I'm just back from a guarding company that patrols business parks and warehouses at night. They want a wheeled security patrol robot with a camera mast that lifts. It should map the site, drive its rounds, send video and sound to the control room, and go back to its charger by itself. Guards use it, and the company's own technicians look after it. They will take 60 a year. Price is middling: it has to beat a second guard, but it can't feel flimsy.

What they need:
- With the mast down: at most 600 mm wide, 800 mm long and 1,750 mm high. It must turn round in a 1.2 m aisle.
- Under 85 kg, so that four people can lift it into a van.
- Mast up, the main camera looks over things 1.7 m high and can point all round. A second, fixed view covers all sides at once, day and night.
- 1.1 m/s on the level, ramps of 12 degrees, door sills of 15 mm.
- Eight hours' patrol on a charge at an average draw of 144 W, from a 25.6 V battery. Full again within an 8 hour day shift.
- Their docks exist already: two sprung pads 260 mm apart, 280 mm above the floor, 30 mm proud of the dock's face, and an infrared beacon about 400 mm up.
- It stops before it reaches a person in its way, and doesn't drive off loading bays. Emergency stop to ISO 13850, finger gaps to ISO 13854.
- Outdoors in rain, 0 to 40 °C.
- A technician changes the battery on site with hand tools, leaving the covers on.

We'd build it in our usual way: a mid-sized equipment maker with machining, sheet metal, welding, coating, printing and final assembly in house, and regular suppliers for castings, mouldings, formed plastics, rubber, springs, gears, extrusions, circuit boards and harnesses.

# The design

## What the site does to the robot

My first mass budget is 65 kg. It doesn't hold: the springs carry 100 N at each front wheel and 185 N at each rear one, 570 N or 58 kg in all, and the four wheel units add about 15 kg. I work with 73 kg.

- **Ramp:** 73 × 9.81 × sin 12° = 149 N, or 3.7 N m at each of four 200 mm wheels.
- **Turning on the spot:** a rear tyre carries 185 N plus about 37 N of its own unit. At a grip of 0.7 it scrubs with 155 N, or 15.5 N m. This sizes the drive, not the ramp.
- **A push on the raised camera:** 716 N × 0.22 m / 1.89 m = 83 N tips the robot sideways, so a steady push from the side can't grow much beyond that. Anyone leaning on the mast can push that hard, and the robot would fall on whoever stands beside it. So the mast starts down as soon as the deck scanner or the ring cameras see someone coming, which costs some of the high view. It needs 20 s, in which a walker at 1.5 m/s covers the 30 m that the scanner reaches. Whoever steps out nearer meets it still on its way, and from behind only the cameras see him, so this is to be tested. The wheels must also stand wider apart within the 600 mm allowed, which costs turning room and is missed as drawn: at that limit the struts' outer screws lie 250 mm from the middle, but the floor plate ends at 222, so how the frame carries the struts out there has to be worked out. Even then, with the hub caps at the 600 mm limit, 716 N × 0.28 m / 1.49 m = 135 N on the lowered camera tips it sideways, and less while the mast is still coming down. Pushed from the front, it goes over its rear wheels at 716 N × 0.149 m / 1.89 m = 56 N with the mast up and 72 N with it down, so a prop behind each of them must catch it, high enough to clear the foot of a ramp. The props' place hangs on the stance and their strength on the fall they stop; both have to be worked out. The risk that is left must be tested and judged before release.

## Choosing the layout

| Choice | Options | Outcome |
|---|---|---|
| Drive | Two driven wheels and castors | A 100 mm castor meets a 15 mm sill at 46° and needs a push as large as its load |
| | Steered front wheels | With a 390 mm wheelbase and 35° of lock, the outer wheel's circle is 1.36 m: too wide for the aisle |
| | **Four driven wheels, skid steering** | Turns on the spot; costs scrubbing torque |
| Motor place | Inboard | Only 56 mm lie between tyre and battery tub; motor, brake and reducer need over 70. The wider stance adds some 60, but the larger pack asked for below needs room there too |
| | **In the hubs** | Leaves the middle to the battery |
| Camera height | Fixed pole | A lens at 1,700 puts the camera's top at 1,765, over the height limit |
| | **Telescopic mast, 400 mm stroke** | 1,556 high when down |
| Lift | Belt or rope | Needs a brake, and drops the mast if it breaks |
| | **Lead screw** | Holds by itself at rest |
| Body | Moulded covers | Large tools for 60 sets a year |
| | **Vacuum-formed ABS** | Simple tools; asks for draft and round edges |

## Four wheels that drive, brake and spring

Each hub holds a 0.55 N m motor and a 25:1 planetary reducer: 13.8 N m before losses, 12 rated and 30 at peak. At 3,000 rpm the wheel makes 120 rpm, or 1.25 m/s. A 0.5 N m brake on the motor shaft holds 12.5 N m at the wheel. Four hold 500 N, against 149 N on the ramp.

The motor housing is also the stub axle. Two 60 mm bore bearings carry the wheel on it, so the reducer sees little but torque.

The housing is screwed to a slider on two 12 mm rods. Two springs give about 10 N/mm per wheel, with 8 mm of travel down and 14 up to the buffers. The tyre stands 50 mm outboard of the rods and the bushes are 62 apart, so 222 N gives at most 222 × 50 / 62 = 179 N on each pair of bushes at rest. Scrubbing with 155 N at the ground adds up to 155 × 147.5 / 62 = 369 N on the lower pair. An oil damper between the springs keeps the body from swinging back after a hard stop.

## A mast held by its screw

A 0.8 N m gearmotor drives a Tr 16 × 4 screw through 44:62 teeth, which gives 1.13 N m at the screw before losses. The speed is 420 × 44/62 × 4 / 60 = 20 mm/s, so the stroke takes 20 s. The head and inner tube weigh about 5 kg, 50 N, against 400 N rated. The thread climbs at 5.2°; at a friction of 0.15 the friction angle is 8.5°, so the screw locks at rest. Greased to 0.1 it is 5.7°, and shaking may let the mast creep: to be tested on a rough drive, and the motor needs a brake if it does.

The 45 mm inner tube slides in a 60 mm outer one, between an acetal piston and a top bush. At full lift these are still 342 mm apart. Their play lets the camera move about 0.8 mm each way. Two brass keys stop the tube from turning.

The screw and the disc on its end block the tube, so the head's cables climb a post and run through a drag chain.

## Seeing all round

Four ring cameras with 100° lenses stand 90° apart, with infrared lamps between them. Above them the zoom camera pans endlessly on a slip ring and tilts from 25° down to 95° up. Each axis has a 0.14 N m stepper and a 5:1 stage, 0.5 N m rated. The turning part weighs about 1 kg within a 65 mm radius, so reaching 60°/s in 0.2 s takes under 0.03 N m.

## Materials and processes

| Pieces | Material | Process and what it asks |
|---|---|---|
| Frame | S235 tube and plate | Sawn, laser-cut, welded; vent holes in the tubes |
| Struts, nose and tail carriers | S355, 5 mm | Laser-cut, folded; 7.5 mm bends |
| Shell, turret, plinth, fenders | ABS, 3 mm | Vacuum formed, routed; 3° draft on the walls |
| Chins, trays, tub | Aluminium 5052, 2 mm | Laser-cut, folded |
| Housings, hubs, drums, flange | Aluminium 6061 | Turned; seats that share one axis |
| Sliders, gear case | Aluminium 6061 | Milled from plate |
| Rim halves | Aluminium 5052 | Spun |
| Wings, yoke, ball, sensor holders | PA12 | Powder printed; no tools |
| Piston, top bush, pan wheel | Acetal | Turned, the wheel also hobbed; room for heat |

Bought: motors, reducers, brakes, dampers, bearings, lead screw, chain, tyres, battery, electronics except the chassis board, scanners, cameras, lamps and seals.

## Energy and stopping

A 50 Ah pack gives 25.6 × 50 × 0.9 / 144 = 8.0 h. It charges at 10 A: 5 h plus the tail of the charge.

The low scanner trips a stop 1,000 mm ahead. From 1.25 m/s at 1.2 m/s², with 0.1 s to react, the robot needs 651 + 125 = 776 mm. Far drop sensors look 950 mm ahead of the front axle and slow it to a creep; near ones stop it. The mushroom button cuts drive power until the button is turned out and a separate reset is pressed.

## Wiring, building, servicing

Wheel leads hang in slack loops and rise through floor grommets. Leads from shell, turret, hatch and head end on plug blocks behind the hatch.

Assembly starts with the welded frame, then lift, battery tub and the four bench-built wheel units. Rear chin, trays and nose follow, then shell, turret, chain post, hatch and head. The battery goes in last.

A tyre comes off outward once its fender is off. Four screws and one plug free the pan-tilt camera.

## Check against the brief

- **Size:** met, 498 × 706 × 1,556 mm against 600 × 800 × 1,750.
- **1.2 m aisle:** met as drawn if it turns round its middle: the nose sweeps about 812 mm, or 912 with the 50 mm field round it. Missed if the heavier rear wheels hold and it pivots on their axle: 1,150, and at least 1,250 with the field, which would stop it at the walls. At 600 mm wide its corners lie 51 mm further out and the sweeps grow to about 877 and 1,194. So the pivot's place and the turning field's shape must be worked out, and the wider stance tested in the aisle.
- **Mass:** met as drawn at about 73 kg against 85, to be weighed. The changes asked for here add to it, so the limit, the springs and the drives must be checked again with them.
- **Camera height:** met, lens axis at 1,891 mm against 1,700. **All-round views:** met for the zoom camera. The four fixed views overlap by 10° and join about 0.6 m from the mast, if the ports don't clip them: to be tested. **Night picture:** to be tested.
- **Speed:** met, 1.25 m/s against 1.1; held to 0.6 with the mast up.
- **12° ramp:** torque met. The low scanner, 133 mm up, takes the slope for an obstacle 133 / tan 12° = 626 mm past its foot, so the robot meets ramps at 0.6 m/s at most. With the centre of mass an estimated 149 mm ahead of the rear axle and 377 high, the robot tips back near 22°, or 20° with the mast up, less about 2° for lean on the springs. An emergency stop brakes far harder than the controllers do, so that case is to be tested both up and down the ramp.
- **15 mm sills:** 31 mm stay clear under the struts with the buffers fully pressed; climbing is to be tested.
- **8 h at 144 W, 25.6 V:** met only with a new pack at room temperature, with nothing to spare. Near 0 °C the cells give less, and the eight hours are missed. The pack must grow by what its cells lose in the cold and with age, to be worked out from their data, and by what the scanners asked for below draw beyond the present ones; the mass limit leaves 12 kg, which the other changes share, and the tub must grow too.
- **Recharge in 8 h:** met if the dock gives 10 A, which is to be asked of the buyer, and the robot sleeps on it; a sleep mode isn't in the model yet. Awake it draws about 94 W, or 3.7 A of the 10, and 45 Ah then need 7.1 h plus the tail, and longer with the new scanners: to be tested.
- **Dock:** met; the contacts lie 260 mm apart and 280 up, the beacon's receiver 401 up, and the pads touch 16 mm before the rear safety edge would.
- **Stopping for people, loading bays:** distances ahead met on paper, to be tested. The safety ratings of scanners and drop sensors are still to be settled. Missed at the tail: when it turns, the corners there are watched only by sonars, which don't trip the safety relay, and when it backs, the rear edge trips only on touch. A further scanner must cover both and trip it, and all scanners must reach performance level d of ISO 13849-1, as on driverless trucks; that takes room, money and power, and where they fit and what they draw has to be worked out. The model that follows doesn't have these scanners, the wider stance with its props, the larger pack or the changes that the next two points ask for yet, and they hold up its release.
- **ISO 13850:** latching stop and separate reset provided; the red button sits on the white turret and must get a yellow ground; to be assessed.
- **ISO 13854:** met at the mast's mouth, with 30 mm against 25. Missed under the chain: its loop stays 101 mm above the post's foot but only 98 above the screw heads there, against 100 for a hand. One link fewer in each leg would lift it by 30. Missed at the fenders: their lower edges stand about 21 mm from the tyres, less as these spring up, and must move out; at the front the nose's wings leave too little room for that, so their shape there has to be worked out too.
- **Rain, 0 to 40 °C:** to be tested.
- **Battery change:** met; two screws from below, then it slides out to the rear.
- **Mapping, rounds, video and sound, return to the dock:** the devices are in the model; the software has to be written and tested on site.
- **Price:** not costed; to be worked out for 60 a year and set against a second guard.

Skid steering stays open: 15.5 N m is over the wheel's 12 rated and the reducer's 14, though about half of peak. On rough asphalt a long turn would overheat the motors, so the controllers allow at most 5 s of tight turning in any 10, enough for a half turn at 36°/s. That heats them like a steady 15.5 × √0.5 = 11.0 N m. At a grip of 0.8, which dry asphalt can give, it is 12.6, over the 12 rated, so the grip must be measured and the turning time cut to suit.

design.py (build123d, millimetres) builds the pieces and their assembly, and ends with product, the parts list, where each made piece names the folder of its shop programs. Its other words: bodies: what moves as one, the first standing still; joins: how the copies of a body hold; joints: a tree, each at 0 in the pose drawn; stops: copies that meet at the end of a range; loops: pins that close a linkage; couples: gears, screws, belts and cables; rolls: how it runs on the floor; springs: their two ends; cables: drawn only; order: each copy with the way it comes from, and how far; show: about six seconds of the product at work; along: threaded on before the wire is fixed; limp: a chain's hinge; yearly: how many are made in a year; spec: the ratings, loads, sizes and flows of such a product; drives: what moves each axis; tools: tool points with their payload; unit: two parts of one bought reducer or screw. Part 1 of 6:

FILE: design.py
"""Four-wheeled security patrol robot with a lifting camera mast. x is to its left, y to its rear."""
import functools
import math

from build123d import *


# ---------------------------------------------------------------- chassis
TRACK, WHEELBASE, TYRE_D, TYRE_W = 380, 390, 200, 60
AXLE_Z = TYRE_D / 2
DROOP, BUMP = 8, 14  # wheel travel from rest to the two buffers; the upper one gives 12 more
FLOOR_Z, PLATE_T = 255, 3  # underside of the floor plate
FLOOR_TOP = FLOOR_Z + PLATE_T
FLOOR_X, FLOOR_FRONT, FLOOR_REAR = 222, -276, 282
TUBE, TUBE_WALL, VENT_D, RAIL_X = 25, 1.5, 4, 165  # frame tube
RAIL_FRONT, RAIL_REAR = -245, 255
CROSS_Y, UPRIGHT_Y = (-184, 184), (-165, 238)
TOP_X, TOP_FRONT, TOP_REAR, TOP_RAIL_L = 180, -181, 282, 100  # top plate, and the rail that stiffens it under the chain post
WHEEL_LEADS, FRONT_LEADS, GROMMET_D = ((88, -216), (136, 90)), (52, -236), 20  # holes in the floor, on both sides
SHEET_T, SHEET_R, HEAVY_R = 2, 2, 7.5  # aluminium panels and trays, their bends, and the bends in S355
WELD_NUT, WELD_HOLE = {4: (9, 3.5), 5: (10, 4)}, {4: 6, 5: 7}  # DIN 929, and the holes for its collar
CLINCH_D, LARGE_WASHER = 4.2, (5.3, 15, 1.2)  # M3 self-clinching, ISO 7093
TUB_X, TUB_FRONT, TUB_REAR, TUB_Z, TUB_WALL, TUB_LIP = 104, -183, 230, 153, 90, (120, 130)
TUB_SCREWS = [(x, y) for x in (-113, 113) for y in (-90, 80)]
BATTERY, BATTERY_Y, BATTERY_R, BATTERY_PAD = (200, 384, 93), 14, (15, 6), (160, 30, 10)  # the pads are squeezed to 7
BATTERY_SCREWS, PAD_Y, HANDLE = [(x, 185) for x in (-60, 60)], (-155, -115), (130, 36, 14)
PLUG_AT, PLUG_NOSE, PLUG_SCREW_X = (-FRONT_LEADS[0], 37), (24, 16, 15), 19  # on the tub's front wall
TRAY_X, TRAY_FRONT, TRAY_REAR, TRAY_RISES = 140, -140, 194, (40, 120)
SHELF_REAR, SHELF_SLOT = 268, (72, 200)  # the computer tray reaches past the mast to the hatch
TRAY_POSTS = [(x, y) for x in (-121, 121) for y in (-124, 112)]
POWER_Z = FLOOR_TOP + WELD_NUT[5][1] + TRAY_RISES[0] + SHEET_T
COMPUTER_Z = POWER_Z + TRAY_RISES[1] + SHEET_T
EAR = 6  # from a module's end to its screw
POWER_MODULES = {  # length, width, height and places
    "Drive controller": ((110, 70, 34), [(0, -95), (0, 88)]),
    "Contactor": ((44, 44, 50), [(-100, 0), (-20, 0)]),
    "Converter": ((74, 56, 30), [(80, 0)]),
    "Lift driver": ((36, 50, 22), [(105, 68)]),
    "Drive fuse block": ((44, 60, 28), [(-103, 66)]),
    "Precharge unit": ((40, 30, 22), [(-103, -62)]),
    "Safety relay": ((120, 60, 50), [(0, 160)]),
}
COMPUTER_MODULES = {
    "Computer": ((150, 110, 50), [(0, -75)]),
    "Router": ((90, 64, 26), [(-70, 45)]),
    "Inertial unit": ((30, 30, 14), [(-55, 106)]),
    "Fuse block": ((70, 44, 28), [(-87, 236)]),
    "Branch fuse block": ((60, 36, 24), [(87, 236)]),
    "Plug block": ((74, 66, 18), [(-87, 178), (87, 178)]),
}
PLUG_GRID = (16, 15, 4, 4)  # a plug block's sockets
BOARD, BOARD_AT, BOARD_HOLES, BOARD_LIFT = (100, 80, 1.6), (62, 50), (92, 72), 8
HEADERS = {"supply": (43, 0), "CAN": (43, -18), "computer": (43, 18), "headlamps": (-28, -33), "nose lamps": (-10, -33), "beacon": (8, -33), "fan": (26, -33), "sonars": (-7, 33),
           "light sensor": (12, 33)}

# ---------------------------------------------------------------- shell
WALL, EDGE_R = 3, 9  # formed ABS
DECK_Z, DECK_X, DECK_FRONT, DECK_REAR = 553, 186, -187, 310
BROW, BROW_LOW = (-294, 533), (-318, 522)
CREASE_Y, CREASE_Z, SIDE_X, SHOULDER_Z = -326, 374, 226, 495
FRONT_DRAFT, SIDE_DRAFT = 3, 3
HEM_Z, DIP_Z, DIP_TOP, DIP_LOW = 264, 218, 90, 60  # lower edge over and between the wheels
CHIN_Z, CHIN_X, CHIN_LIP, TAIL_Z = 299, 225, 26, 340
HUMP_X, HUMP_Z, HUMP_R = 50, 559, 6
HUMP_SIDE = [(-137, 540), (-160, HUMP_Z), (-228, HUMP_Z), (-298, 541), (-315, 532), (-316, 500), (-137, 500)]
PANEL, PANEL_Z = (412, 104, 3), 455
LAMP_X, LAMP_D, LAMP_NECK = 154, 62, 50
FAR_DROP_AT, FAR_DROP_HOLE = (88, 432), 16  # in the shell, behind the black panel, which passes infrared
FAR_DROP_TIP, FAR_DROP_TURN = 31, 12  # down and outward: their spots lie in the tyres' tracks, 950 ahead of the axle
HOLDER_FLANGE, HOLDER_DEPTH = 32, 19
REAR_DROP_X, REAR_DROP_RISE = 190, 18  # up the rear chin's slope; its spot lies 440 behind the axle
HEM_SEAL, SILL = 15, (90, 6)  # the seal as squeezed, and the rear chin's notch for the gear case
HEM_SQUEEZE, SILL_SQUEEZE = 1.8, 1
INLET_FILTER = (92, 28, 6)
SONAR_Y, SONAR_Z, SONAR_PITCH, SONAR_D = (-260, 272), 418, 28, 16
REAR_SONAR_X = 192
CLIP_AT, CLIP = (-205, 484), (16, 10, 8)  # the screw under each shoulder holds a clip for the harness
STRIP_W, STRIP_T, STRIP_END, STRIP_R = 26, 8, 268, 4
HATCH, HATCH_Z, HATCH_R, HATCH_LAP, HATCH_SCREWS, BATTEN = (340, 150), 445, 12, 20, (140, 130), (300, 16, 8)
FAN_X, FAN, FAN_PITCH, SPEAKER_X, SPEAKER_PITCH, SWITCH_D = -88, (80, 25), 71.5, 5, 54, 22
KEY_X, RELEASE_X, RESET_AT, DOCK_SENSOR_AT, HOOD = 105, 64, (85, 35), (0, -44), (88, 12)  # on the hatch
TAIL_Y, TAIL_X, TAIL_TOP, TAIL_ARM, TAIL_SCREWS = 321, 150, 300, 92, (-138, -108, 108, 138)
CONTACT_X, CONTACT_Z, CONTACT_HOLE, CHIN_LEADS, CHIN_LEAD_HOLE, AIR_SLOTS = 130, 280, 14, (-96, 96, -60), 10, (165, 10, 9)
DECK_WINDOW, DECK_WINDOW_Y, DECK_WINDOW_R, COLLAR_HOLE, ANTENNA_LEAD_D, LEAD_HOLE = (130, 90), 10, 15, 102, 8, 8
COAMING, COAMING_FLANGE = (2.5, 15), 8  # the upstand round the deck's window
DECK_SCREWS = [(side * x, y) for x, y in ((108, -50), (135, 165)) for side in (-1, 1)]
FRONT_CHIN_SCREWS, CARRIER_SCREWS, REAR_CHIN_SCREWS = (-190, 190), (-95, -35, 35, 95), (-196, 196)
TOP_Z = DECK_Z - WALL - PLATE_T

# ---------------------------------------------------------------- turret
TURRET_Z, TURRET_TOP, PLATFORM_Z, TURRET_DRAFT = 598, 694, 629, 3
TURRET_PLAN = [(131, -110), (166, -12), (166, 262), (130, 306)]  # left half, at the lower edge
TURRET_BROW_Z, TURRET_CREASE_Y, TURRET_STEP_Y, TURRET_R = 648, -10, 160, 7
PLINTH_PLAN = [(120, -98), (152, -8), (152, 258), (122, 294)]
PLINTH_H, PLINTH_R, PLINTH_INLET, GLUE_LINE = 58, 10, 14, 0.1
TURRET_SEAL_Z, TURRET_SQUEEZE = (599, 607), 2  # in the 13 mm by which the turret laps the plinth
TRIM_Z, TRIM = 612, (13, 3)
POD_PLAN, POD_H, POD_DRAFT = [(59, -167), (165, -167), (165, -91), (100, -60), (59, -60)], 41, 7
ANTENNA_AT, BREATHER = (90, -136), (86, 15, 8)
HIGH_POSTS, LOW_POSTS = [(-30, 122), (30, 122)], [(x, y) for x in (-122, -64) for y in (211, 269)] + [(125, 240)]
PILLAR_D, PILLAR_TIP, PILLAR_PIN, PILLAR_THREAD, PILLAR_HOLE = 16, 10, 8, 12, 24
WELL, WELL_R, WELL_Y, WELL_Z, WELL_RIM = (80, 70), 6, -56, 625, (102, 104, 4)
PANE, PANE_SHIFT = (90, 66, 2), 13
BAR, BAR_AT, BAR_SCREW_X, BAR_SEAT = (92, 18, 14), (-98, 663), 40, 18  # the front camera, which looks level for what the mast would strike, and the depth of its seat
FACE_AT, FACE_TIP, WELL_WALL = (19, -12), 40, 6  # the camera under the pane looks up at people
FASCIA, FASCIA_Z = (100, 38), 621
FITTING_D, GLAND_AT, LIGHT_SENSOR_AT = 12, (-40, -5), (4, 7)  # on the fascia
BEACON, BEACON_AT, BEACON_BOLTS = (96, 180, 34), (106, 118), (-62, 22)
SCANNER, SCANNER_Y, SCANNER_PITCH = (52, 43, 80), -194, 40
STOP_AT = (80, 260)

# ---------------------------------------------------------------- nose
NOSE_Y, WING_T, WING_IN, WING_WALL = -295, 30, 74, 3
WING_OUTLINE = [(WING_IN, 186), (185, 183), (262, 262), (226, 314), (WING_IN, 314)]
NOSE_RAIL_D, NOSE_RAIL_WALL, NOSE_RAIL_Y, NOSE_RAIL_Z, NOSE_RAIL_IN = 22, 1.5, -310, (201, 299), 16
FOG, FOG_AT, FOG_R, FOG_SCREW = 58, (133, 250), 20, 36
WING_SCREWS = [(90, 222), (90, 239), (180, 222)]
WING_LUG, WING_VENT = (22, 307), (6, 250)
DROP_AT, DROP_TIP, DROP_SENSOR = (156, 189, 13), 30, (10, 14)  # the near one looks at the ground 220 ahead of the axle
CARRIER_X, CARRIER_Z, CARRIER_T = 112, 149, 5
CARRIER_ARM, EDGE_LEAD = (195, 200, 238), (-50, 6)
EDGE, EDGE_Z, EDGE_SCREW_X = (222, 28, 45), 164, 80
BRACKET_W, BRACKET_Y = 64, -288  # the low scanner's bracket, in the nose's opening
BRACKET_SLOTS = {235: (44, 5), 218: (50, 3)}
BRACKET_LEGS, BRACKET_R, BRACKET_SCREWS, BRACKET_ACCESS_D = (36, 44), 3, (-9, 9), 8
GROUND_CAMERA_Z = 272  # the dark bar above the bracket: it looks level between the rails, and sees the whole lane from 450 ahead of the safety edge
LOW_SCANNER_AT, LOW_SCANNER_H = (-262, 169), (22, 26)  # it hangs behind the safety edge and scans under it, 133 above the floor

# ---------------------------------------------------------------- wheel unit: z outward from the tyre's middle, y up
RIM_D, RIM_T, RIM_Z, RIM_LIP, RIM_R, RIM_PCD = 126, 2, 28, 140, 4, 102
HUB_D, HUB_END, HUB_FLANGE, CAP_TOP, CAP_FLOOR, CAP_PCD, OUTPUT_PCD = 92, 36, 8, 43, (37, 40), 85, 26
WHEEL_BEARING, ROTOR_BEARING = (60, 78, 10), (10, 19, 5)  # 61812 and 6800
WHEEL_BEARING_Z, ROTOR_BEARING_Z, ROTOR_SEAT_END = (-22, 0), (-39, 8), 13.2  # the rotor has 0.2 of end float
TYRE_SQUEEZE = 1.5  # between the rim halves
HOUSING_Z, HOUSING_END, HOUSING_FLANGE, HOUSING_GROOVE, HOUSING_PCD, REDUCER_PCD = -38, 18, 7, (57, (10, 12.15)), 74, 52
STACK, STACK_Z, SHIELD_Z, BRAKE_L, BRAKE_PCD, LEAD_R, SLEEVE = 20, -18, -42, 25, 40, 26, (4.6, 5.5, 8)
SHAFT_ENDS, FLAT_ENDS, SHAFT_FLAT, WHEEL_RATIO = (-66, 27), (-41.5, 17), 3, 25
ENCODER_MAGNET, ENCODER_MAGNET_Z, MAGNET_GRIP = (6, 2.5), -68.5, 6  # 1.2 from the chip and 2.5 from the steel shaft
ENCODER_D, ENCODER_PITCH, ENCODER_Z, COVER_SPIGOT = 28, 20, -75, (60.05, 3)
COVER_PORT, COVER_LEADS = (11, LEAD_R - 2), {4.5: (0, LEAD_R), 2.5: (2.4, 21.4), 2: (-2.2, 21.6)}  # for motor, brake and encoder
SLIDER_T, SLIDER_R, SLIDER_W, SLIDER_LOW, SLIDER_HIGH, SLIDER_FILLET = 24, 42, 116, -22, 55, 7
SLIDER_Z, SLIDER_BORE, SLIDER_BUSH = HOUSING_Z - SLIDER_T, 60.15, (12, 14, 15)
ROD_X, ROD_Z, ROD_D, ROD_THREAD, COVER_PCD, COVER_Z = 48, HOUSING_Z - SLIDER_T / 2, 11.96, 11, 74, -82
STRUT_T, STRUT_W, STRUT_Z, STRUT_TOE, STRUT_REACH, STRUT_WINDOW = 5, 120, -74.5, -39, 25, (81, 70, 115)
BUFFER, REBOUND_T = (11.8, 17), 3
STRUT_LOW, STRUT_HIGH = SLIDER_LOW - DROOP - REBOUND_T, FLOOR_Z - AXLE_Z - STRUT_T
STRUT_SCREWS = [(x, ROD_Z) for x in (-30, 30)] + [(x, -2) for x in (-45, 45)]
FENDER_MID, FENDER_BATTEN = 12, (112, -37.5, 24)  # its width and its two edges
FENDER_SCREWS, FENDER_TOP = [(x, -33) for x in (-50, 50)], STRUT_HIGH - SHEET_T  # a key reaches the screws from below, between tyre and slider
FENDER_SIDE = [(108, 62), (80, 110), (64, FENDER_TOP)]
FENDER_IN, FENDER_OUT, FENDER_DRAFT, ARCH_R, ARCH_Y = -20, 39, 3, 74, 29
SPRING_D, SPRING_WIRE, SPRING_COILS = 24, 2.8, 13  # 5 N/mm
SPRING_FREE = {"Spring": 105, "Rear spring": 113}  # at rest a pair carries 100 N at a front wheel and 185 N at a rear one
SPRING_L = STRUT_HIGH - SLIDER_HIGH
DAMPER, DAMPER_STUD, DAMPER_FLATS = (20, 58), (6, 8), (17, 6)  # between the springs: it keeps the body from swinging back over its rear axle after a hard stop uphill
DAMPER_ROD, DAMPER_HEAD, DAMPER_THREAD, DAMPER_CLOSED, DAMPER_SINK = (5, 46), (14, 10), (5, 8), 68, 11.6  # its screw lies flush under the floor plate
OUTPUT_DOWEL, CASE_DOWEL, DOWEL_SEAT = (5, 10), (4, 8), 4.5  # ISO 2338; they carry the reducer's torque in and out
DOWEL_SLOT, DOWEL_SLOT_DEPTH = (4.6, CASE_DOWEL[0] + 0.03), 4  # radial, in the motor housing: the pilot alone centres the reducer, and its dowel only clocks it

# ---------------------------------------------------------------- lift: z from the floor plate's top
MAST_Y, MAST_D, MAST_WALL, RAM_D, RAM_WALL, STROKE = 240, 60, 3, 45, 2.5, 400
SPIGOT_D, RAM_SPIGOT_D, PISTON_D = 53.8, 39.8, 53.6  # inside the two tubes
WIPER_GROOVE, WIPER_LIP = (53, (904.5, 908.65)), 50
WIPER, GASKET, PLUG_PIN, MAGNET = (RAM_D - 0.8, 53.2, 4), (MAST_D - 1.2, 78, 3), (5, 45), (6, 3)
MAST_FOOT, MAST_TOP, BUSH_TOP, RAM_TOP, PLUG_TOP = 36, 901, 910, 940, 950  # 30 stay open between bush and plug: ISO 13854 asks 25 for a finger
GUARD_BORE, GUARD_L, MAST_BUFFER = RAM_D - 1, RAM_TOP - BUSH_TOP - 0.5, (28, 52, 6)  # the sponge sleeve in that gap, and the rubber ring that ends the travel
CASE_X, CASE_W, CASE_H, CASE_DEEP, CASE_R = (-42, 84), 80, 30, 22, 8
CASE_SCREWS = [(x, y) for x in (-33, 75) for y in (-31, 31)]
LIFT_MODULE, LIFT_TEETH, GEAR_Z, GEAR_W, BACKLASH, LEAD = 1, (62, 44), 8, 8, 0.1, 4
LIFT_MOTOR_X = LIFT_MODULE * sum(LIFT_TEETH) / 2
CASE_POCKETS, CASE_BORES = (70, 52), (36, 25)
FOOT_TOP, FOOT_PCD, FOOT_SCREW_Z, MOTOR_PCD, PINION_HUB, SET_SCREW_Z = 66, 45, 52, 32, 18, 19.5
SCREW_BEARING, SCREW_BEARING_Z, SCREW_SHOULDER = (10, 26, 8), (26, 58), 70  # 6000
NUT_Z, RAM_FOOT, PISTON_TOP, PISTON_BORE, NUT_END, NUT_PCD, NUT_THREAD = 82, 119, 149, 18, 109, 35, 15
RAM_SCREW_Z, RAM_SCREW_HOLE, PIN_Z = 134, 4.1, 922
KEY, KEY_Z, KEY_SCREWS, KEY_ANGLES = (8, 3, 440), 80, range(100, 501, 100), (0, 180)
KEY_PLAY = 0.2  # in each slot of the piston: the two keys stand up to 0.14 out of line, and the cold closes a slot by 0.03
KEY_R, KEY_SLOT, KEY_SINK, MAGNET_Z, SWITCH_ANGLE, BUSH_SCREW_Z, BUSH_DIMPLE = 23.7, (KEY[0] + KEY_PLAY, 23.3), 7.1, 128, 45, 884, (4.1, 2.1)
COLLAR_D, COLLAR_FLANGE, COLLAR_SET_Z, COLLAR_R, COLLAR_ANGLES, PLUG_PCD = 74, 5, 14, 42, (0, 180, 270), 28
POST, POST_X, POST_TOP, POST_FOOT, POST_FOOT_T = (20, 50, 2), -190, 1105, (-218, -52, 76), 6
CHAIN, CHAIN_PITCH, CHAIN_BEND, CHAIN_LEGS, CHAIN_END = (26, 44), 30, 30, (9, 12), 45  # a link turns 30 degrees; the links in the two legs leave 101 under the loop: ISO 13854 asks 100 for a hand
CHAIN_SCREW_Y, CHAIN_SCREW_DROP, POST_HOLE_DROP, POST_ACCESS_D, BUSH_HOLE_D = 17, 20, 17, 8, 15

# ---------------------------------------------------------------- head: z from the underside of its flange
HEAD_Z = FLOOR_TOP + PLUG_TOP
FLANGE_D, FLANGE_T, DRUM_D, DRUM_BORE = 178, 10, 158, 148
FLANGE_RIM, FLANGE_INLET, LID_T, LID_SOCKET, WEEP = 6, 18, 4, (-27, 16), (3, 114.5)
RING_VENT_X = 54  # the sealed camera ring breathes through a membrane in its flange
DRUM_SEAM, DRUM_TOP, BRIM_TOP, DRUM_SCREW_Z = 63, 112, 119, 14.5
PORT_D, PORT_R, PORT_Z, LOW_PORT_Z, PORTS, PORT_GLASS = 38, 76.5, 87, 38, 8, 28
RING_POST_R, CAGE_Z, CAGE_FLOOR, CAGE_R, LID_Z, CAMERA_PITCH = 30, 65, 2.5, 46, 108, 22
RING_POSTS = (55, 40)  # they end 0.5 under the lid, so that its screws draw it onto the drums
HEAD_MODULES = {"Head switch": ((44, 30, 16), [(0, 46)]), "Head controller": ((44, 30, 16), [(0, -44)])}
PTZ_D, BASE_TOP, BASE_SCREW_Z = 130, 159, 148
DECK_D, SPINDLE_GROOVE, HOME_X, HOME_D = 116.9, (16.2, (127.9, 129)), -40, 6
LIP_D, LIP_TOP, LIP_GROOVE = 122.6, 167, (120, (162, 164.65))  # a labyrinth: the base's lip stands in the yoke's skirt with 0.7 all round, and its groove holds grease
DECK_LOW, DECK_HIGH, PAN_BEARING, PAN_BEARING_Z = 143, 153, (17, 26, 5), (129, 148)  # 6803
PAN_MODULE, PAN_TEETH, PAN_GEAR_Z, PAN_GEAR_W, PAN_BACKLASH = 0.6, (100, 20), 157, 6, 0.18  # the backlash leaves the acetal wheel room to grow when warm
PAN_HUB, PAN_SET_Z = (10, 5), -2  # on the pinion
PAN_MOTOR_X = PAN_MODULE * sum(PAN_TEETH) / 2
STEPPER, STEPPER_PITCH, STEPPER_PILOT, STEPPER_SHAFT, STEPPER_FLAT = (35, 28), 26, 22, 20, 2  # NEMA 14
PILOT_SEAT, PILOT_SINK = STEPPER_PILOT + 0.03, 23  # reamed in the deck: the pan motor's pilot sets the gears' centres
PLATE_Z, PLATE_D, SPINDLE_PCD, PLATE_SCREW_R, PLATE_ANGLES, DECK_ACCESS_D = 168, 123, 30, 52, (70, 180, 290), 7
SLIP_PITCH, SLIP_PLATE, SLIP_POSTS, SLIP_DROP, SLIP_L = 21, (58, 26, 4), 48, 18, 29  # the slip ring hangs under the deck
SLIP_Z = DECK_LOW - SLIP_DROP - SLIP_PLATE[2]
TILT_Z, BALL_W, BALL_EDGE, BALL_WALL, BALL_SEAM, YOKE_WALL, YOKE_GAP = 283, 77, 15, 2.5, 28, 3, 1
CHEEK_X = BALL_W / 2 + YOKE_GAP
CHEEK_ARC_R, CHEEK_ARC_Z, CHEEK_SCREW_Y = 75, 34, 36
LENS_D, LENS_Y, IR_D, IR_R, IR_ANGLE = 46, 60, 34, 62, 48
IR_LAMP, IR_LAMP_AT = (20, 14), (-28, 44.6)  # behind its slanted filter, the lamp lies parallel to the lens
TILT_RANGE, STOP_PIN, STOP_R, STOP_GROOVE = (-25, 95), (4, 10), 34, (4.6, 2.5)  # a pin of the yoke runs in a groove of the ball
TILT_MOTOR, TILT_TEETH, BELT_X, BELT_W = (34, 16, 195), (80, 16), 46.5, 6  # GT2
SHOE, SHOE_THROW, SHOE_ALONG, SHOE_PUSH, TILT_HOME_Z = (14, 7), 3, 20, 4, 26
TILT_BEARING, ZOOM_SCREW, BACK_SCREW = (12, 21, 5), (29, -22), (29, 22)  # 6801

PITCH = {2.5: 0.45, 3: 0.5, 4: 0.7, 5: 0.8, 6: 1, 10: 1.5}  # ISO 261
CLEAR = {3: 3.4, 4: 4.5, 5: 5.5, 6: 6.6}  # ISO 273
PILOT = {2.2: 1.8, 2.9: 2.4, 3.5: 2.8, 4.8: 4}  # for thread-forming screws
UP, DOWN, LEFT, RIGHT, REAR, FRONT = (0, 0, 1), (0, 0, -1), (1, 0, 0), (-1, 0, 0), (0, 1, 0), (0, -1, 0)
ON_BASE, HANGING = (Align.CENTER, Align.CENTER, Align.MIN), (Align.CENTER, Align.CENTER, Align.MAX)
SIDES = (-1, 1)


# ================================================================ features
def tan(angle):
    return math.tan(math.radians(angle))


def polar(r, angle):
    return r * math.cos(math.radians(angle)), r * math.sin(math.radians(angle))


def on(origin, z_dir=UP, x_dir=None):
    return Location(Plane(origin, x_dir=x_dir or (REAR if abs(Vector(z_dir).normalized().X) > 0.99 else Vector(LEFT) - Vector(z_dir).normalized() * Vector(z_dir).normalized().X),
                          z_dir=z_dir))


def circle_of(pcd, count, z, way=UP, start=0):
    return [on((*polar(pcd / 2, start + 360 * k / count), z), way) for k in range(count)]


def radial(r, z, angles):
    return [on((*polar(r, a), z), (*polar(1, a), 0), (*polar(1, a + 90), 0)) for a in angles]


def hole(d, depth):
    Cylinder(d / 2, depth, align=HANGING, mode=Mode.SUBTRACT)


def tapped(d, depth):
    """A blind thread, with the tap drill's run-out under it."""
    hole(d, depth)
    hole(d - PITCH[d], depth + 2 * PITCH[d])


def rod(d, z0, z1, mode=Mode.ADD):
    with Locations((0, 0, z0)):
        Cylinder(d / 2, z1 - z0, align=ON_BASE, mode=mode)


def block(x0, x1, y0, y1, z0, z1, mode=Mode.ADD):
    with Locations(((x0 + x1) / 2, (y0 + y1) / 2, (z0 + z1) / 2)):
        Box(abs(x1 - x0), abs(y1 - y0), abs(z1 - z0), mode=mode)


def outline(points, plane=Plane.XY, inset=0):
    """A face through corners (u, v) or (u, v, radius), drawn in by inset."""
    corners = [Vector(*p[:2]) for p in points]
    if inset:
        hand = math.copysign(1, sum(a.cross(b).Z for a, b in zip(corners, corners[1:] + corners[:1])))
        inward = [Vector(UP).cross(b - a).normalized() * hand for a, b in zip(corners, corners[1:] + corners[:1])]
        corners = [c + (m + n) * (inset / (1 + m.dot(n))) for c, m, n in zip(corners, inward[-1:] + inward[:-1], inward)]
    face = Face(Wire.make_polygon(corners))
    for corner, p in zip(corners, points):
        if len(p) > 2 and p[2]:
            face = face.fillet_2d(p[2], [min(face.vertices(), key=lambda v: (Vector(v) - corner).length)])
    return plane.location * face


def both_sides(half):
    return half + [(-p[0], *p[1:]) for p in half[::-1]]


def band(line, width, inner_r, plane=Plane.XY, end_r=0):
    """An even strip along a middle line: the section of a folded sheet."""
    points = [Vector(*p) for p in line]
    left = [Vector(UP).cross(b - a).normalized() for a, b in zip(points, points[1:])]
    flanks = []
    for side in SIDES:
        flank = []
        for p, m, n in zip(points, left[:1] + left, left + left[-1:]):
            q, turn = p + (m + n) * (side * width / 2 / (1 + m.dot(n))), m.cross(n).Z
            flank.append((q.X, q.Y, end_r if abs(turn) < 1e-9 else inner_r + width * (turn * side < 0)))
        flanks.append(flank)
    return outline(flanks[0] + flanks[1][::-1], plane)


def chamfered(profile):
    """The corners (radius, z) of a turned section given as (diameter, z) or (diameter, z, chamfer)."""
    corners, out = [Vector(p[0] / 2, p[1]) for p in profile], []
    for before, here, after, p in zip(corners[-1:] + corners, corners, corners[1:] + corners[:1], profile):
        out += [here + (q - here).normalized() * p[2] for q in (before, after)] if len(p) > 2 else [here]
    return [(round(v.X, 4), round(v.Y, 4)) for v in out]


def grooved(outside, d, ends):
    return [(outside, ends[0]), (d, ends[0]), (d, ends[1]), (outside, ends[1])]


def turn(profile):
    revolve(outline(chamfered(profile), Plane.XZ), Axis.Z)


def teeth(module, count, z, backlash=BACKLASH):
    """Involute spur teeth of 20 degrees, the first on +x."""
    pitch_r = module * count / 2
    base_r, root_r, tip_r = pitch_r * math.cos(math.radians(20)), pitch_r - 1.25 * module, pitch_r + module
    involute = lambda r: math.degrees(math.sqrt(max(r * r / base_r**2 - 1, 0)) - math.acos(min(base_r / r, 1)))
    half = lambda r: math.degrees((math.pi * module - backlash) / 4 / pitch_r) + involute(pitch_r) - involute(r)
    edges, step = [], 360 / count
    for k in range(count):
        at = lambda r, side, tooth=k: (*polar(r, tooth * step + side * half(r)), z)
        edges += [Edge.make_three_point_arc(at(root_r, -1), at(pitch_r, -1), at(tip_r, -1)), Edge.make_line(at(tip_r, -1), at(tip_r, 1)),
                  Edge.make_three_point_arc(at(tip_r, 1), at(pitch_r, 1), at(root_r, 1)), Edge.make_line(at(root_r, 1), at(root_r, -1, k + 1))]
    return Face(Wire(edges))


# ================================================================ standard parts
@functools.cache
def make_screw(d, length, head="cap"):
    """ISO 4762 cap, ISO 7380 button, ISO 10642 countersunk, ISO 4026 set, or a thread-forming pan head."""
    key = {2.2: 1.5, 2.9: 2, 3.5: 2.5, 4.8: 3, 3: 2.5, 4: 3, 5: 4, 6: 5}[d] - (head != "cap") * (d in PITCH) * (0.5 if d < 5 else 1)
    wide, high = {"cap": ({3: 5.5, 4: 7, 5: 8.5, 6: 10}.get(d), d), "button": (1.9 * d, 0.55 * d), "pan": (1.9 * d, 0.8 * d), "sunk": (2.24 * d, 0), "set": (d, 0)}[head]
    crown = {"cap": [(wide, 0), (wide, high, 0.1 * d)], "button": [(wide, 0), (wide, 0.15 * high), (0.8 * wide, 0.65 * high), (0.48 * wide, high)],
             "pan": [(wide, 0), (wide, 0.55 * high), (0.65 * wide, high)], "sunk": [(wide, 0)], "set": []}[head]
    with BuildPart() as screw:
        turn([(0, -length), (d, -length, 0.12 * d), (d, -0.62 * d * (head == "sunk")), *crown, (0, high)])
        with BuildSketch(Plane.XY.offset(high)):
            RegularPolygon((key if head != "set" else d / 2) / 2, 6, major_radius=False)
        extrude(amount=-0.45 * d, mode=Mode.SUBTRACT)
    return screw.part


@functools.cache
def make_ring(bore, outside, width):
    """A bush, washer, seal, insert, glass or pin, standing on z = 0."""
    with BuildPart() as ring:
        rod(outside, 0, width)
        if bore:
            rod(bore, 0, width, Mode.SUBTRACT)
    return ring.part


@functools.cache
def make_insert():
    with BuildPart() as insert:
        rod(5, -8, 0)
        hole(4, 8)
    return insert.part


def make_inner_ring(bore, outside, width):
    return make_ring(bore, bore + 0.32 * (outside - bore), width)


def make_outer_ring(bore, outside, width):
    return make_ring(bore + 0.32 * (outside - bore) + 0.4, outside, width)


@functools.cache
def make_nut(d, flats, height):
    with BuildPart() as nut:
        with BuildSketch():
            RegularPolygon(flats / 2, 6, major_radius=False)
            Circle(d / 2, mode=Mode.SUBTRACT)
        extrude(amount=height)
    return nut.part


@functools.cache
def make_weld_nut(d):
    """DIN 929, with the collar that centres it in the sheet."""
    with BuildPart() as nut:
        add(make_nut(d, *WELD_NUT[d]))
        rod(WELD_HOLE[d] - 0.2, -0.7, 0)
        hole(d, 0.7)
    return nut.part


@functools.cache
def make_dowel(d, length):
    with BuildPart() as pin:
        turn([(0, 0), (d, 0, 0.1 * d), (d, length, 0.1 * d), (0, length)])
    return pin.part


@functools.cache
def make_circlip(groove, outside, width):
    """DIN 471."""
    with BuildPart() as clip:
        with BuildSketch():
            Circle(outside / 2)
            Circle(groove / 2, mode=Mode.SUBTRACT)
            with Locations((outside / 2, 0)):
                Rectangle(outside / 2, groove / 8, mode=Mode.SUBTRACT)
        extrude(amount=width)
    return clip.part


@functools.cache
def make_standoff(d, length, stud):
    with BuildPart() as standoff:
        with BuildSketch():
            RegularPolygon({3: 5.5, 4: 7, 5: 8}[d] / 2, 6, major_radius=False)
        extrude(amount=length)
        rod(d, -stud, 0)
        rod(d, length - min(2.4 * d, length - 2), length, Mode.SUBTRACT)
    return standoff.part


def make_clinch_nut():
    with BuildPart() as nut:
        turn([(3, -0.9), (CLINCH_D, -0.9), (CLINCH_D, 0), (6.3, 0), (6.3, 1.5), (3, 1.5)])
    return nut.part


def make_grommet():
    with BuildPart() as grommet:
        turn([(15, -2), (GROMMET_D - 1, -2), (22, -0.5), (22, 0), (GROMMET_D, 0), (GROMMET_D, PLATE_T), (25, PLATE_T), (25, PLATE_T + 2, 0.8), (15, PLATE_T + 2)])
    return grommet.part


@functools.cache
def make_sealing_grommet(seat, wall, bore, ways=(0,)):
    """Grips its leads, and the wall that lies under z = 0."""
    with BuildPart() as grommet:
        turn([(0, -wall - 1.5), (seat - 1, -wall - 1.5), (seat + 1.5, -wall - 0.3), (seat + 1.5, -wall), (seat + 0.9, -wall), (seat + 0.9, 0), (seat + 4, 0), (seat + 4, 1.5, 0.6), (0, 1.5)])
        with Locations(*[(x, 0, 1.5) for x in ways]):
            hole(bore, wall + 3)
    return grommet.part


@functools.cache
def make_module(length, width, height):
    """A cased unit with two screw ears, cooling ribs, and a row of sockets along its top."""
    with BuildPart() as module:
        with BuildSketch():
            RectangleRounded(length, width, 3)
        extrude(amount=height - 4)
        with BuildSketch():
            SlotOverall(length + 4 * EAR - 2, 10)
            with GridLocations(length + 2 * EAR, 0, 2, 1):
                Circle(CLEAR[3] / 2, mode=Mode.SUBTRACT)
        extrude(amount=2)
        with Locations((0, 0, height - 4)):
            Box(length - 8, 12, 4, align=ON_BASE)
            if width > 50:
                with GridLocations(8, width / 2 + 5, length // 8 - 1, 2):
                    Box(2, width / 2 - 15, 3, align=ON_BASE)
    return module.part


def make_plug_block():
    length, width, height = COMPUTER_MODULES["Plug block"][0]
    with BuildPart() as plugs:
        add(make_module(length, width, height))
        with Locations((0, 0, height)):
            Box(length - 8, width - 4, 4, align=HANGING)
            with GridLocations(*PLUG_GRID):
                Box(12, 10, 4, align=HANGING, mode=Mode.SUBTRACT)
    return plugs.part


def module_screws(modules):
    return [(x + side * (size[0] / 2 + EAR), y) for size, places in modules.values() for x, y in places for side in SIDES]


# ================================================================ frame
def corner_holes(spots):
    """Where points (x, z) of the four wheel units lie in plan."""
    return [(side * (TRACK / 2 + z), end * WHEELBASE / 2 + side * x) for end in SIDES for side in SIDES for x, z in spots]


CHIN_SCREWS = [(x, FLOOR_FRONT + CHIN_LIP / 2) for x in FRONT_CHIN_SCREWS] + [(x, FLOOR_REAR - CHIN_LIP / 2) for x in REAR_CHIN_SCREWS]
COLLAR_SCREWS = [(polar(COLLAR_R, a)[0], MAST_Y + polar(COLLAR_R, a)[1]) for a in COLLAR_ANGLES]
NOSE_BOLTS, TAIL_BOLTS = [(x, FLOOR_FRONT + CHIN_LIP / 2) for x in CARRIER_SCREWS], [(x, FLOOR_REAR - CHIN_LIP / 2) for x in TAIL_SCREWS]
BRACKET_BOLTS = [(x, FLOOR_FRONT + CHIN_LIP / 2) for x in BRACKET_SCREWS]
GROMMET_SPOTS = [(side * x, y) for x, y in (*WHEEL_LEADS, FRONT_LEADS) for side in SIDES]


def make_floor_plate():
    with BuildPart() as plate:
        with BuildSketch():
            add(outline(both_sides([(FLOOR_X, FLOOR_FRONT, 6), (FLOOR_X, FLOOR_REAR, 6)])))
            for d, spots in (
                (GROMMET_D, GROMMET_SPOTS),
                (12, corner_holes([(-ROD_X, ROD_Z), (ROD_X, ROD_Z)])),  # room for the rods' screws
                (CLEAR[5], corner_holes(STRUT_SCREWS) + NOSE_BOLTS + BRACKET_BOLTS + TAIL_BOLTS),
                (CLEAR[6], [(x, MAST_Y + y) for x, y in CASE_SCREWS]),
                (WELD_HOLE[5], TRAY_POSTS + TUB_SCREWS + CHIN_SCREWS),
            ):
                with Locations(*spots):
                    Circle(d / 2, mode=Mode.SUBTRACT)
        extrude(amount=PLATE_T)
    return plate.part


def make_top_plate():
    with BuildPart() as plate:
        with BuildSketch():
            add(outline(both_sides([(TOP_X, TOP_FRONT, 4), (TOP_X, TOP_REAR, 4)])))
            with Locations((0, -25)):
                RectangleRounded(176, 240, 15, mode=Mode.SUBTRACT)
            with Locations((0, MAST_Y + 40)):
                SlotCenterToCenter(80, MAST_D + 2, rotation=90, mode=Mode.SUBTRACT)  # the mast comes in from the rear
            with Locations((0, 168)):
                RectangleRounded(220, 36, 12, mode=Mode.SUBTRACT)
            with Locations((-128, 30), (128, 30)):
                RectangleRounded(44, 110, 12, mode=Mode.SUBTRACT)
            with Locations(*TRAY_POSTS):
                Circle(10, mode=Mode.SUBTRACT)  # for the driver and the antenna leads
            for d, spots in ((PILLAR_PIN + 0.3, HIGH_POSTS + LOW_POSTS), (WELD_HOLE[5], DECK_SCREWS), (WELD_HOLE[4], COLLAR_SCREWS)):
                with Locations(*spots):
                    Circle(d / 2, mode=Mode.SUBTRACT)
        extrude(amount=PLATE_T)
    return plate.part


@functools.cache
def make_frame_tube(length):
    with BuildPart() as tube:
        with BuildSketch():
            RectangleRounded(TUBE, TUBE, 2 * TUBE_WALL)
            RectangleRounded(TUBE - 2 * TUBE_WALL, TUBE - 2 * TUBE_WALL, TUBE_WALL, mode=Mode.SUBTRACT)
        extrude(amount=length)
        with Locations(on((TUBE / 2, 0, length / 2), LEFT)):
            hole(VENT_D, TUBE_WALL)  # vent for welding
    return tube.part


RAIL_L, CROSS_L, UPRIGHT_L = RAIL_REAR - RAIL_FRONT, 2 * RAIL_X - TUBE, TOP_Z - FLOOR_TOP - TUBE


def make_side_rail():
    return make_frame_tube(RAIL_L)


def make_cross_rail():
    return make_frame_tube(CROSS_L)


def make_upright():
    return make_frame_tube(UPRIGHT_L)


def make_top_rail():
    return make_frame_tube(TOP_RAIL_L)


HIGH_PILLAR, LOW_PILLAR = ([(0, -2.5), (PILLAR_PIN, -2.5, 0.4), (PILLAR_PIN, 0), (PILLAR_D, 0, 0.5), (PILLAR_D, length - WALL, 0.5), (PILLAR_TIP, length - WALL), (PILLAR_TIP, length, 0.5),
                            (0, length)]
                           for length in (top - TOP_Z - PLATE_T for top in (TURRET_TOP, PLATFORM_Z)))


def pillar(profile):
    """The turret lies on its shoulder; its tip passes through, so that the screw clamps on steel"""
    with BuildPart() as part:
        turn(profile)
        with Locations((0, 0, profile[-1][1])):
            tapped(5, PILLAR_THREAD)
    return part.part


def make_high_pillar():
    return pillar(HIGH_PILLAR)


def make_low_pillar():
    return pillar(LOW_PILLAR)


PLUG_FACE = on((PLUG_AT[0], TUB_FRONT, PLUG_AT[1]), FRONT)


def make_battery_tub():
    """Stays screwed under the floor plate, open to the rear: the battery is rested on its end and slid in, onto the plug"""
    x, low, lip, half = TUB_X - SHEET_T / 2, SHEET_T / 2, FLOOR_Z - TUB_Z - SHEET_T / 2, TUB_X - 2 * (SHEET_T + SHEET_R)
    with BuildPart() as tub:
        extrude(band([(-TUB_LIP[0], lip), (-x, lip), (-x, low), (x, low), (x, lip), (TUB_LIP[0], lip)], SHEET_T, SHEET_R, Plane.XZ.offset(-TUB_REAR)), TUB_REAR - TUB_FRONT - 7, dir=FRONT)
        for end in SIDES:  # the lips end short of the struts
            block(-TUB_LIP[0], TUB_LIP[0], end * TUB_LIP[1], end * FLOOR_REAR, TUB_WALL, FLOOR_Z, Mode.SUBTRACT)
        extrude(band([(TUB_FRONT + low, TUB_WALL), (TUB_FRONT + low, low), (0, low)], SHEET_T, SHEET_R, Plane.YZ), half, both=True)
        with Locations(*[(x, y, lip + low) for x, y in TUB_SCREWS], *[(x, y, SHEET_T) for x, y in BATTERY_SCREWS]):
            hole(CLEAR[5], SHEET_T)
        with BuildSketch(Plane(PLUG_FACE)):
            RectangleRounded(PLUG_NOSE[0] + 1, PLUG_NOSE[1] + 1, 2)
            with GridLocations(2 * PLUG_SCREW_X, 0, 2, 1):
                Circle(CLEAR[4] / 2)
        extrude(amount=-SHEET_T, mode=Mode.SUBTRACT)
    return tub.part


def make_battery():
    """Its round corners lead it into the tub."""
    back = BATTERY[1] / 2
    with BuildPart() as battery:
        with BuildSketch():
            RectangleRounded(*BATTERY[:2], BATTERY_R[0])
        extrude(amount=BATTERY[2])
        fillet(battery.edges().filter_by(Plane.XY), BATTERY_R[1])
        with BuildSketch(Plane.XY.offset(BATTERY[2] / 2)), Locations((0, back)):
            RectangleRounded(HANDLE[0], 2 * HANDLE[1], 14)
            RectangleRounded(HANDLE[0] - 20, 2 * HANDLE[1] - 16, 6, mode=Mode.SUBTRACT)
        extrude(amount=HANDLE[2] / 2, both=True)
        with Locations(on((PLUG_AT[0], -back, PLUG_AT[1] - SHEET_T), FRONT)):
            Box(PLUG_NOSE[0] + 0.4, PLUG_NOSE[1] + 0.4, PLUG_NOSE[2] - 4, align=HANGING, mode=Mode.SUBTRACT)  # keyed socket, let in
        with Locations(*[on((x, y - BATTERY_Y, 0), DOWN) for x, y in BATTERY_SCREWS]):
            hole(5, 10)
    return battery.part


def make_battery_plug():
    with BuildPart() as plug:
        with BuildSketch():
            RectangleRounded(2 * PLUG_SCREW_X + 10, PLUG_NOSE[1] + 8, 3)
            with GridLocations(2 * PLUG_SCREW_X, 0, 2, 1):
                Circle(2, mode=Mode.SUBTRACT)
        extrude(amount=7)
        with BuildSketch():
            RectangleRounded(*PLUG_NOSE[:2], 2)
        extrude(amount=PLUG_NOSE[2], both=True)
        chamfer(plug.faces().sort_by(Axis.Z)[0].edges(), 1.5)
    return plug.part


def make_battery_pad():
    with BuildPart() as pad:
        with BuildSketch():
            RectangleRounded(*BATTERY_PAD[:2], 4)
        extrude(amount=BATTERY_PAD[2])
    return pad.part


def tray(screws, rear):
    x = TRAY_X - SHEET_T / 2
    with BuildPart() as part:
        extrude(band([(-x, 12), (-x, -SHEET_T / 2), (x, -SHEET_T / 2), (x, 12)], SHEET_T, SHEET_R, Plane.XZ.offset(-rear)), rear - TRAY_FRONT, dir=FRONT)
        with Locations(*TRAY_POSTS):
            hole(CLEAR[5], SHEET_T)
        with Locations(*screws):
            hole(CLINCH_D, SHEET_T)
    return part.part


BOARD_POSTS = [(BOARD_AT[0] + i * BOARD_HOLES[0] / 2, BOARD_AT[1] + j * BOARD_HOLES[1] / 2) for i in SIDES for j in SIDES]


def make_power_tray():
    return tray(module_screws(POWER_MODULES), TRAY_REAR)


def make_computer_tray():
    with BuildPart() as part:
        add(tray(module_screws(COMPUTER_MODULES) + BOARD_POSTS, SHELF_REAR))
        with BuildSketch(), Locations((0, SHELF_REAR)):
            RectangleRounded(SHELF_SLOT[0], 2 * (SHELF_REAR - SHELF_SLOT[1]), 20)  # for the mast
        extrude(amount=-SHEET_T, mode=Mode.SUBTRACT)
    return part.part


def make_chassis_board():
    with BuildPart() as board:
        with BuildSketch():
            Rectangle(*BOARD[:2])
            with GridLocations(*BOARD_HOLES, 2, 2):
                Circle(3.2 / 2, mode=Mode.SUBTRACT)
        extrude(amount=BOARD[2])
    return board.part


# ================================================================ wheel unit
HOUSING = [(60, HOUSING_Z, 0.5), (86, HOUSING_Z, 0.5), (86, HOUSING_Z + HOUSING_FLANGE, 0.5), (64, HOUSING_Z + HOUSING_FLANGE), (64, WHEEL_BEARING_Z[0], 0.8),
           (WHEEL_BEARING[0], WHEEL_BEARING_Z[0]), *grooved(WHEEL_BEARING[0], *HOUSING_GROOVE), (WHEEL_BEARING[0], HOUSING_END, 1),
           (24, HOUSING_END, 0.3), (24, 15.5), (16, 15.5), (16, ROTOR_SEAT_END), (19, ROTOR_SEAT_END), (19, 8, 0.4), (47.4, 8), (47.4, 2), (50.06, 2), (50.06, -25, 0.5), (57, -25),
           (57, -34), (60, -34)]
SHIELD = [(16, SHIELD_Z), (60.09, SHIELD_Z, 0.5), (60.09, -34, 0.5), (19, -34, 0.4), (19, -39), (16, -39)]
ROTOR_SHAFT = [(0, SHAFT_ENDS[0]), (7.97, SHAFT_ENDS[0], 0.4), (7.97, -40), (10.01, -40, 0.4), (10.01, -34), (12.5, -34), (12.5, STACK_Z), (25.95, STACK_Z, 0.5), (25.95, 2), (28, 2),
               (28, 4), (12.5, 4),
               (12.5, 8), (10.01, 8), (10.01, 14, 0.4), (7.97, 14), (7.97, SHAFT_ENDS[1], 0.4), (0, SHAFT_ENDS[1])]
HOLDER_ENDS = (ENCODER_MAGNET_Z - ENCODER_MAGNET[1] + 0.5, SHAFT_ENDS[0] + MAGNET_GRIP)
MAGNET_HOLDER = [(6.05, HOLDER_ENDS[0], 0.3), (11, HOLDER_ENDS[0], 0.3), (11, HOLDER_ENDS[1], 0.3), (8, HOLDER_ENDS[1], 0.3), (8, SHAFT_ENDS[0]), (5, SHAFT_ENDS[0]), (5, ENCODER_MAGNET_Z),
                 (6.05, ENCODER_MAGNET_Z)]
COVER_END = SLIDER_Z + COVER_SPIGOT[1]
BRAKE_COVER = [(0, COVER_Z), (65, COVER_Z, 2), (65, SLIDER_Z), (COVER_SPIGOT[0], SLIDER_Z), (COVER_SPIGOT[0], COVER_END, 0.4), (57, COVER_END), (57, SLIDER_Z - 2), (60, SLIDER_Z - 4),
               (60, COVER_Z + 2.5), (ENCODER_D + 4, COVER_Z + 2.5), (ENCODER_D + 4, ENCODER_Z + 1.5), (ENCODER_D + 0.1, ENCODER_Z + 1.5, 0.3), (ENCODER_D + 0.1, ENCODER_Z), (14, ENCODER_Z),
               (14, COVER_Z + 2.5), (0, COVER_Z + 2.5)]
HUB_BORE = WHEEL_BEARING[1] - 0.03  # N7
HUB = [(HUB_BORE, -30, 0.6), (HUB_D - 4, -30, 0.5), (HUB_D - 4, -RIM_T - HUB_FLANGE), (112, -RIM_T - HUB_FLANGE, 0.5), (112, -RIM_T, 0.5), (HUB_D, -RIM_T), (HUB_D, HUB_END, 0.6),
       (HUB_BORE, HUB_END, 0.6), (HUB_BORE, 0), (73, 0), (73, -12), (HUB_BORE, -12)]
DRIVE_CAP = [(10, CAP_FLOOR[0]), (66, CAP_FLOOR[0]), (66, 33), (HUB_BORE - 0.06, 33, 0.5), (HUB_BORE - 0.06, HUB_END), (HUB_D, HUB_END, 0.4), (HUB_D, CAP_TOP, 0.6), (46, CAP_TOP, 0.3),
             (46, CAP_FLOOR[1]), (10, CAP_FLOOR[1])]
HUB_CAP = [(0, 45), (42, 45), (42, 40.3), (46.09, 40.3, 0.4), (46.09, CAP_TOP), (54, CAP_TOP), (54, 45), (46, 48), (0, 48)]

BEARING_SPACER = [(60.2, 0, 0.3), (65, 0, 0.3), (65, 12, 0.3), (60.2, 12, 0.3)]
ROD_L = STRUT_HIGH - STRUT_LOW
GUIDE_ROD = [(0, 0), (ROD_D, 0, 0.5), (ROD_D, ROD_L, 0.5), (0, ROD_L)]
DAMPER_SEAT, DAMPER_TOP = (on((0, y, ROD_Z), REAR) for y in (SLIDER_HIGH, STRUT_HIGH + STRUT_T))
DAMPER_TAP = (DAMPER_STUD[0], DAMPER_STUD[1] + 2)
OUTPUT_DOWEL_AT, CASE_DOWEL_AT = polar(OUTPUT_PCD / 2, 45), (REDUCER_PCD / 2, 0)
RIM_INSIDE = [(HUB_D / 2 + 0.1, RIM_T), (RIM_D / 2 - RIM_T, RIM_T), (RIM_D / 2 - RIM_T, RIM_Z), (RIM_LIP / 2, RIM_Z)]


def make_motor_housing():
    """Carries the stator inside and the wheel's bearings outside"""
    with BuildPart() as housing:
        turn(HOUSING)
        with Locations(*circle_of(HOUSING_PCD, 4, HOUSING_Z, DOWN, 45)):
            hole(4, HOUSING_FLANGE)
        with Locations(*circle_of(REDUCER_PCD, 4, HOUSING_END, UP, 45)):
            tapped(3, 6)
        with BuildSketch(Plane.XY.offset(HOUSING_END)), Locations(CASE_DOWEL_AT):
            SlotOverall(*DOWEL_SLOT)
        extrude(amount=-DOWEL_SLOT_DEPTH, mode=Mode.SUBTRACT)
    return housing.part


def make_end_shield():
    """Holds the inner rotor bearing; the brake rubs on its face"""
    with BuildPart() as shield:
        turn(SHIELD)
        with Locations(*circle_of(BRAKE_PCD, 3, SHIELD_Z, DOWN, 30)):
            hole(3, 8)
        with Locations(on((0, LEAD_R, SHIELD_Z), DOWN)):
            hole(*SLEEVE[1:])
    return shield.part


def make_rotor_shaft():
    with BuildPart() as shaft:
        turn(ROTOR_SHAFT)
        block(-5, 5, SHAFT_FLAT, 5, SHAFT_ENDS[0], FLAT_ENDS[0], Mode.SUBTRACT)  # flat for the brake
        block(-5, 5, SHAFT_FLAT, 5, FLAT_ENDS[1], SHAFT_ENDS[1], Mode.SUBTRACT)  # flat for the sun wheel
    return shaft.part


def d_bore(z0, z1):
    with BuildSketch(Plane.XY.offset(z0)) as bore:
        Circle(4)
        with Locations((0, SHAFT_FLAT + 2.02)):
            Rectangle(8, 4, mode=Mode.SUBTRACT)
    extrude(bore.sketch, z1 - z0, mode=Mode.SUBTRACT)


def make_stator():
    with BuildPart() as stator:
        turn([(35, -6.5), (46.8, -6.5), (46.8, 0), (50, 0), (50, STACK), (46.8, STACK), (46.8, STACK + 4, 1), (35, STACK + 4, 1)])
    return stator.part


def make_reducer_case():
    with BuildPart() as case:
        turn([(15, -2), (23.96, -2), (23.96, 0), (62, 0, 0.5), (62, 17, 0.5), (36.4, 17), (36.4, 10), (15, 10)])
        with Locations(*circle_of(REDUCER_PCD, 4, 17, UP, 45)):
            hole(CLEAR[3], 17)
            hole(6, 2)
        with Locations(CASE_DOWEL_AT):
            rod(CASE_DOWEL[0], 0, DOWEL_SEAT, Mode.SUBTRACT)
    return case.part


def make_reducer_input():
    with BuildPart() as sun:
        rod(14.6, 0, 9.8)
        d_bore(0, 9.8)
    return sun.part


def make_reducer_output():
    with BuildPart() as flange:
        rod(36, 10.2, 19)
        rod(9.96, 19, 21)
        with Locations(*circle_of(OUTPUT_PCD, 4, 19)):
            hole(4, 8)
        with Locations((*OUTPUT_DOWEL_AT, 19)):
            hole(OUTPUT_DOWEL[0], OUTPUT_DOWEL[1] - 3.5)
    return flange.part


def make_brake():
    with BuildPart() as brake:
        turn([(34.4, 0), (46, 0), (46, BRAKE_L, 0.5), (13, BRAKE_L), (13, 4.1), (34.4, 4.1)])
        with Locations(*circle_of(BRAKE_PCD, 3, BRAKE_L, UP, -30)):
            hole(3.2, BRAKE_L)
    return brake.part


def make_brake_disc():
    with BuildPart() as disc:
        rod(34, 0.05, 4)
        rod(12, 4, 9)
        d_bore(0, 9)
    return disc.part


def make_magnet_holder():
    """Centres the encoder's magnet on the shaft, and keeps its field off the steel"""
    with BuildPart() as holder:
        turn(MAGNET_HOLDER)
    return holder.part


def make_encoder():
    with BuildPart() as encoder:
        with BuildSketch():
            Circle(ENCODER_D / 2)
            with GridLocations(ENCODER_PITCH, 0, 2, 1):
                Circle(1.2, mode=Mode.SUBTRACT)
        extrude(amount=1.6)
        block(-2.5, 2.5, -2.5, 2.5, 1.6, 2.8)
    return encoder.part
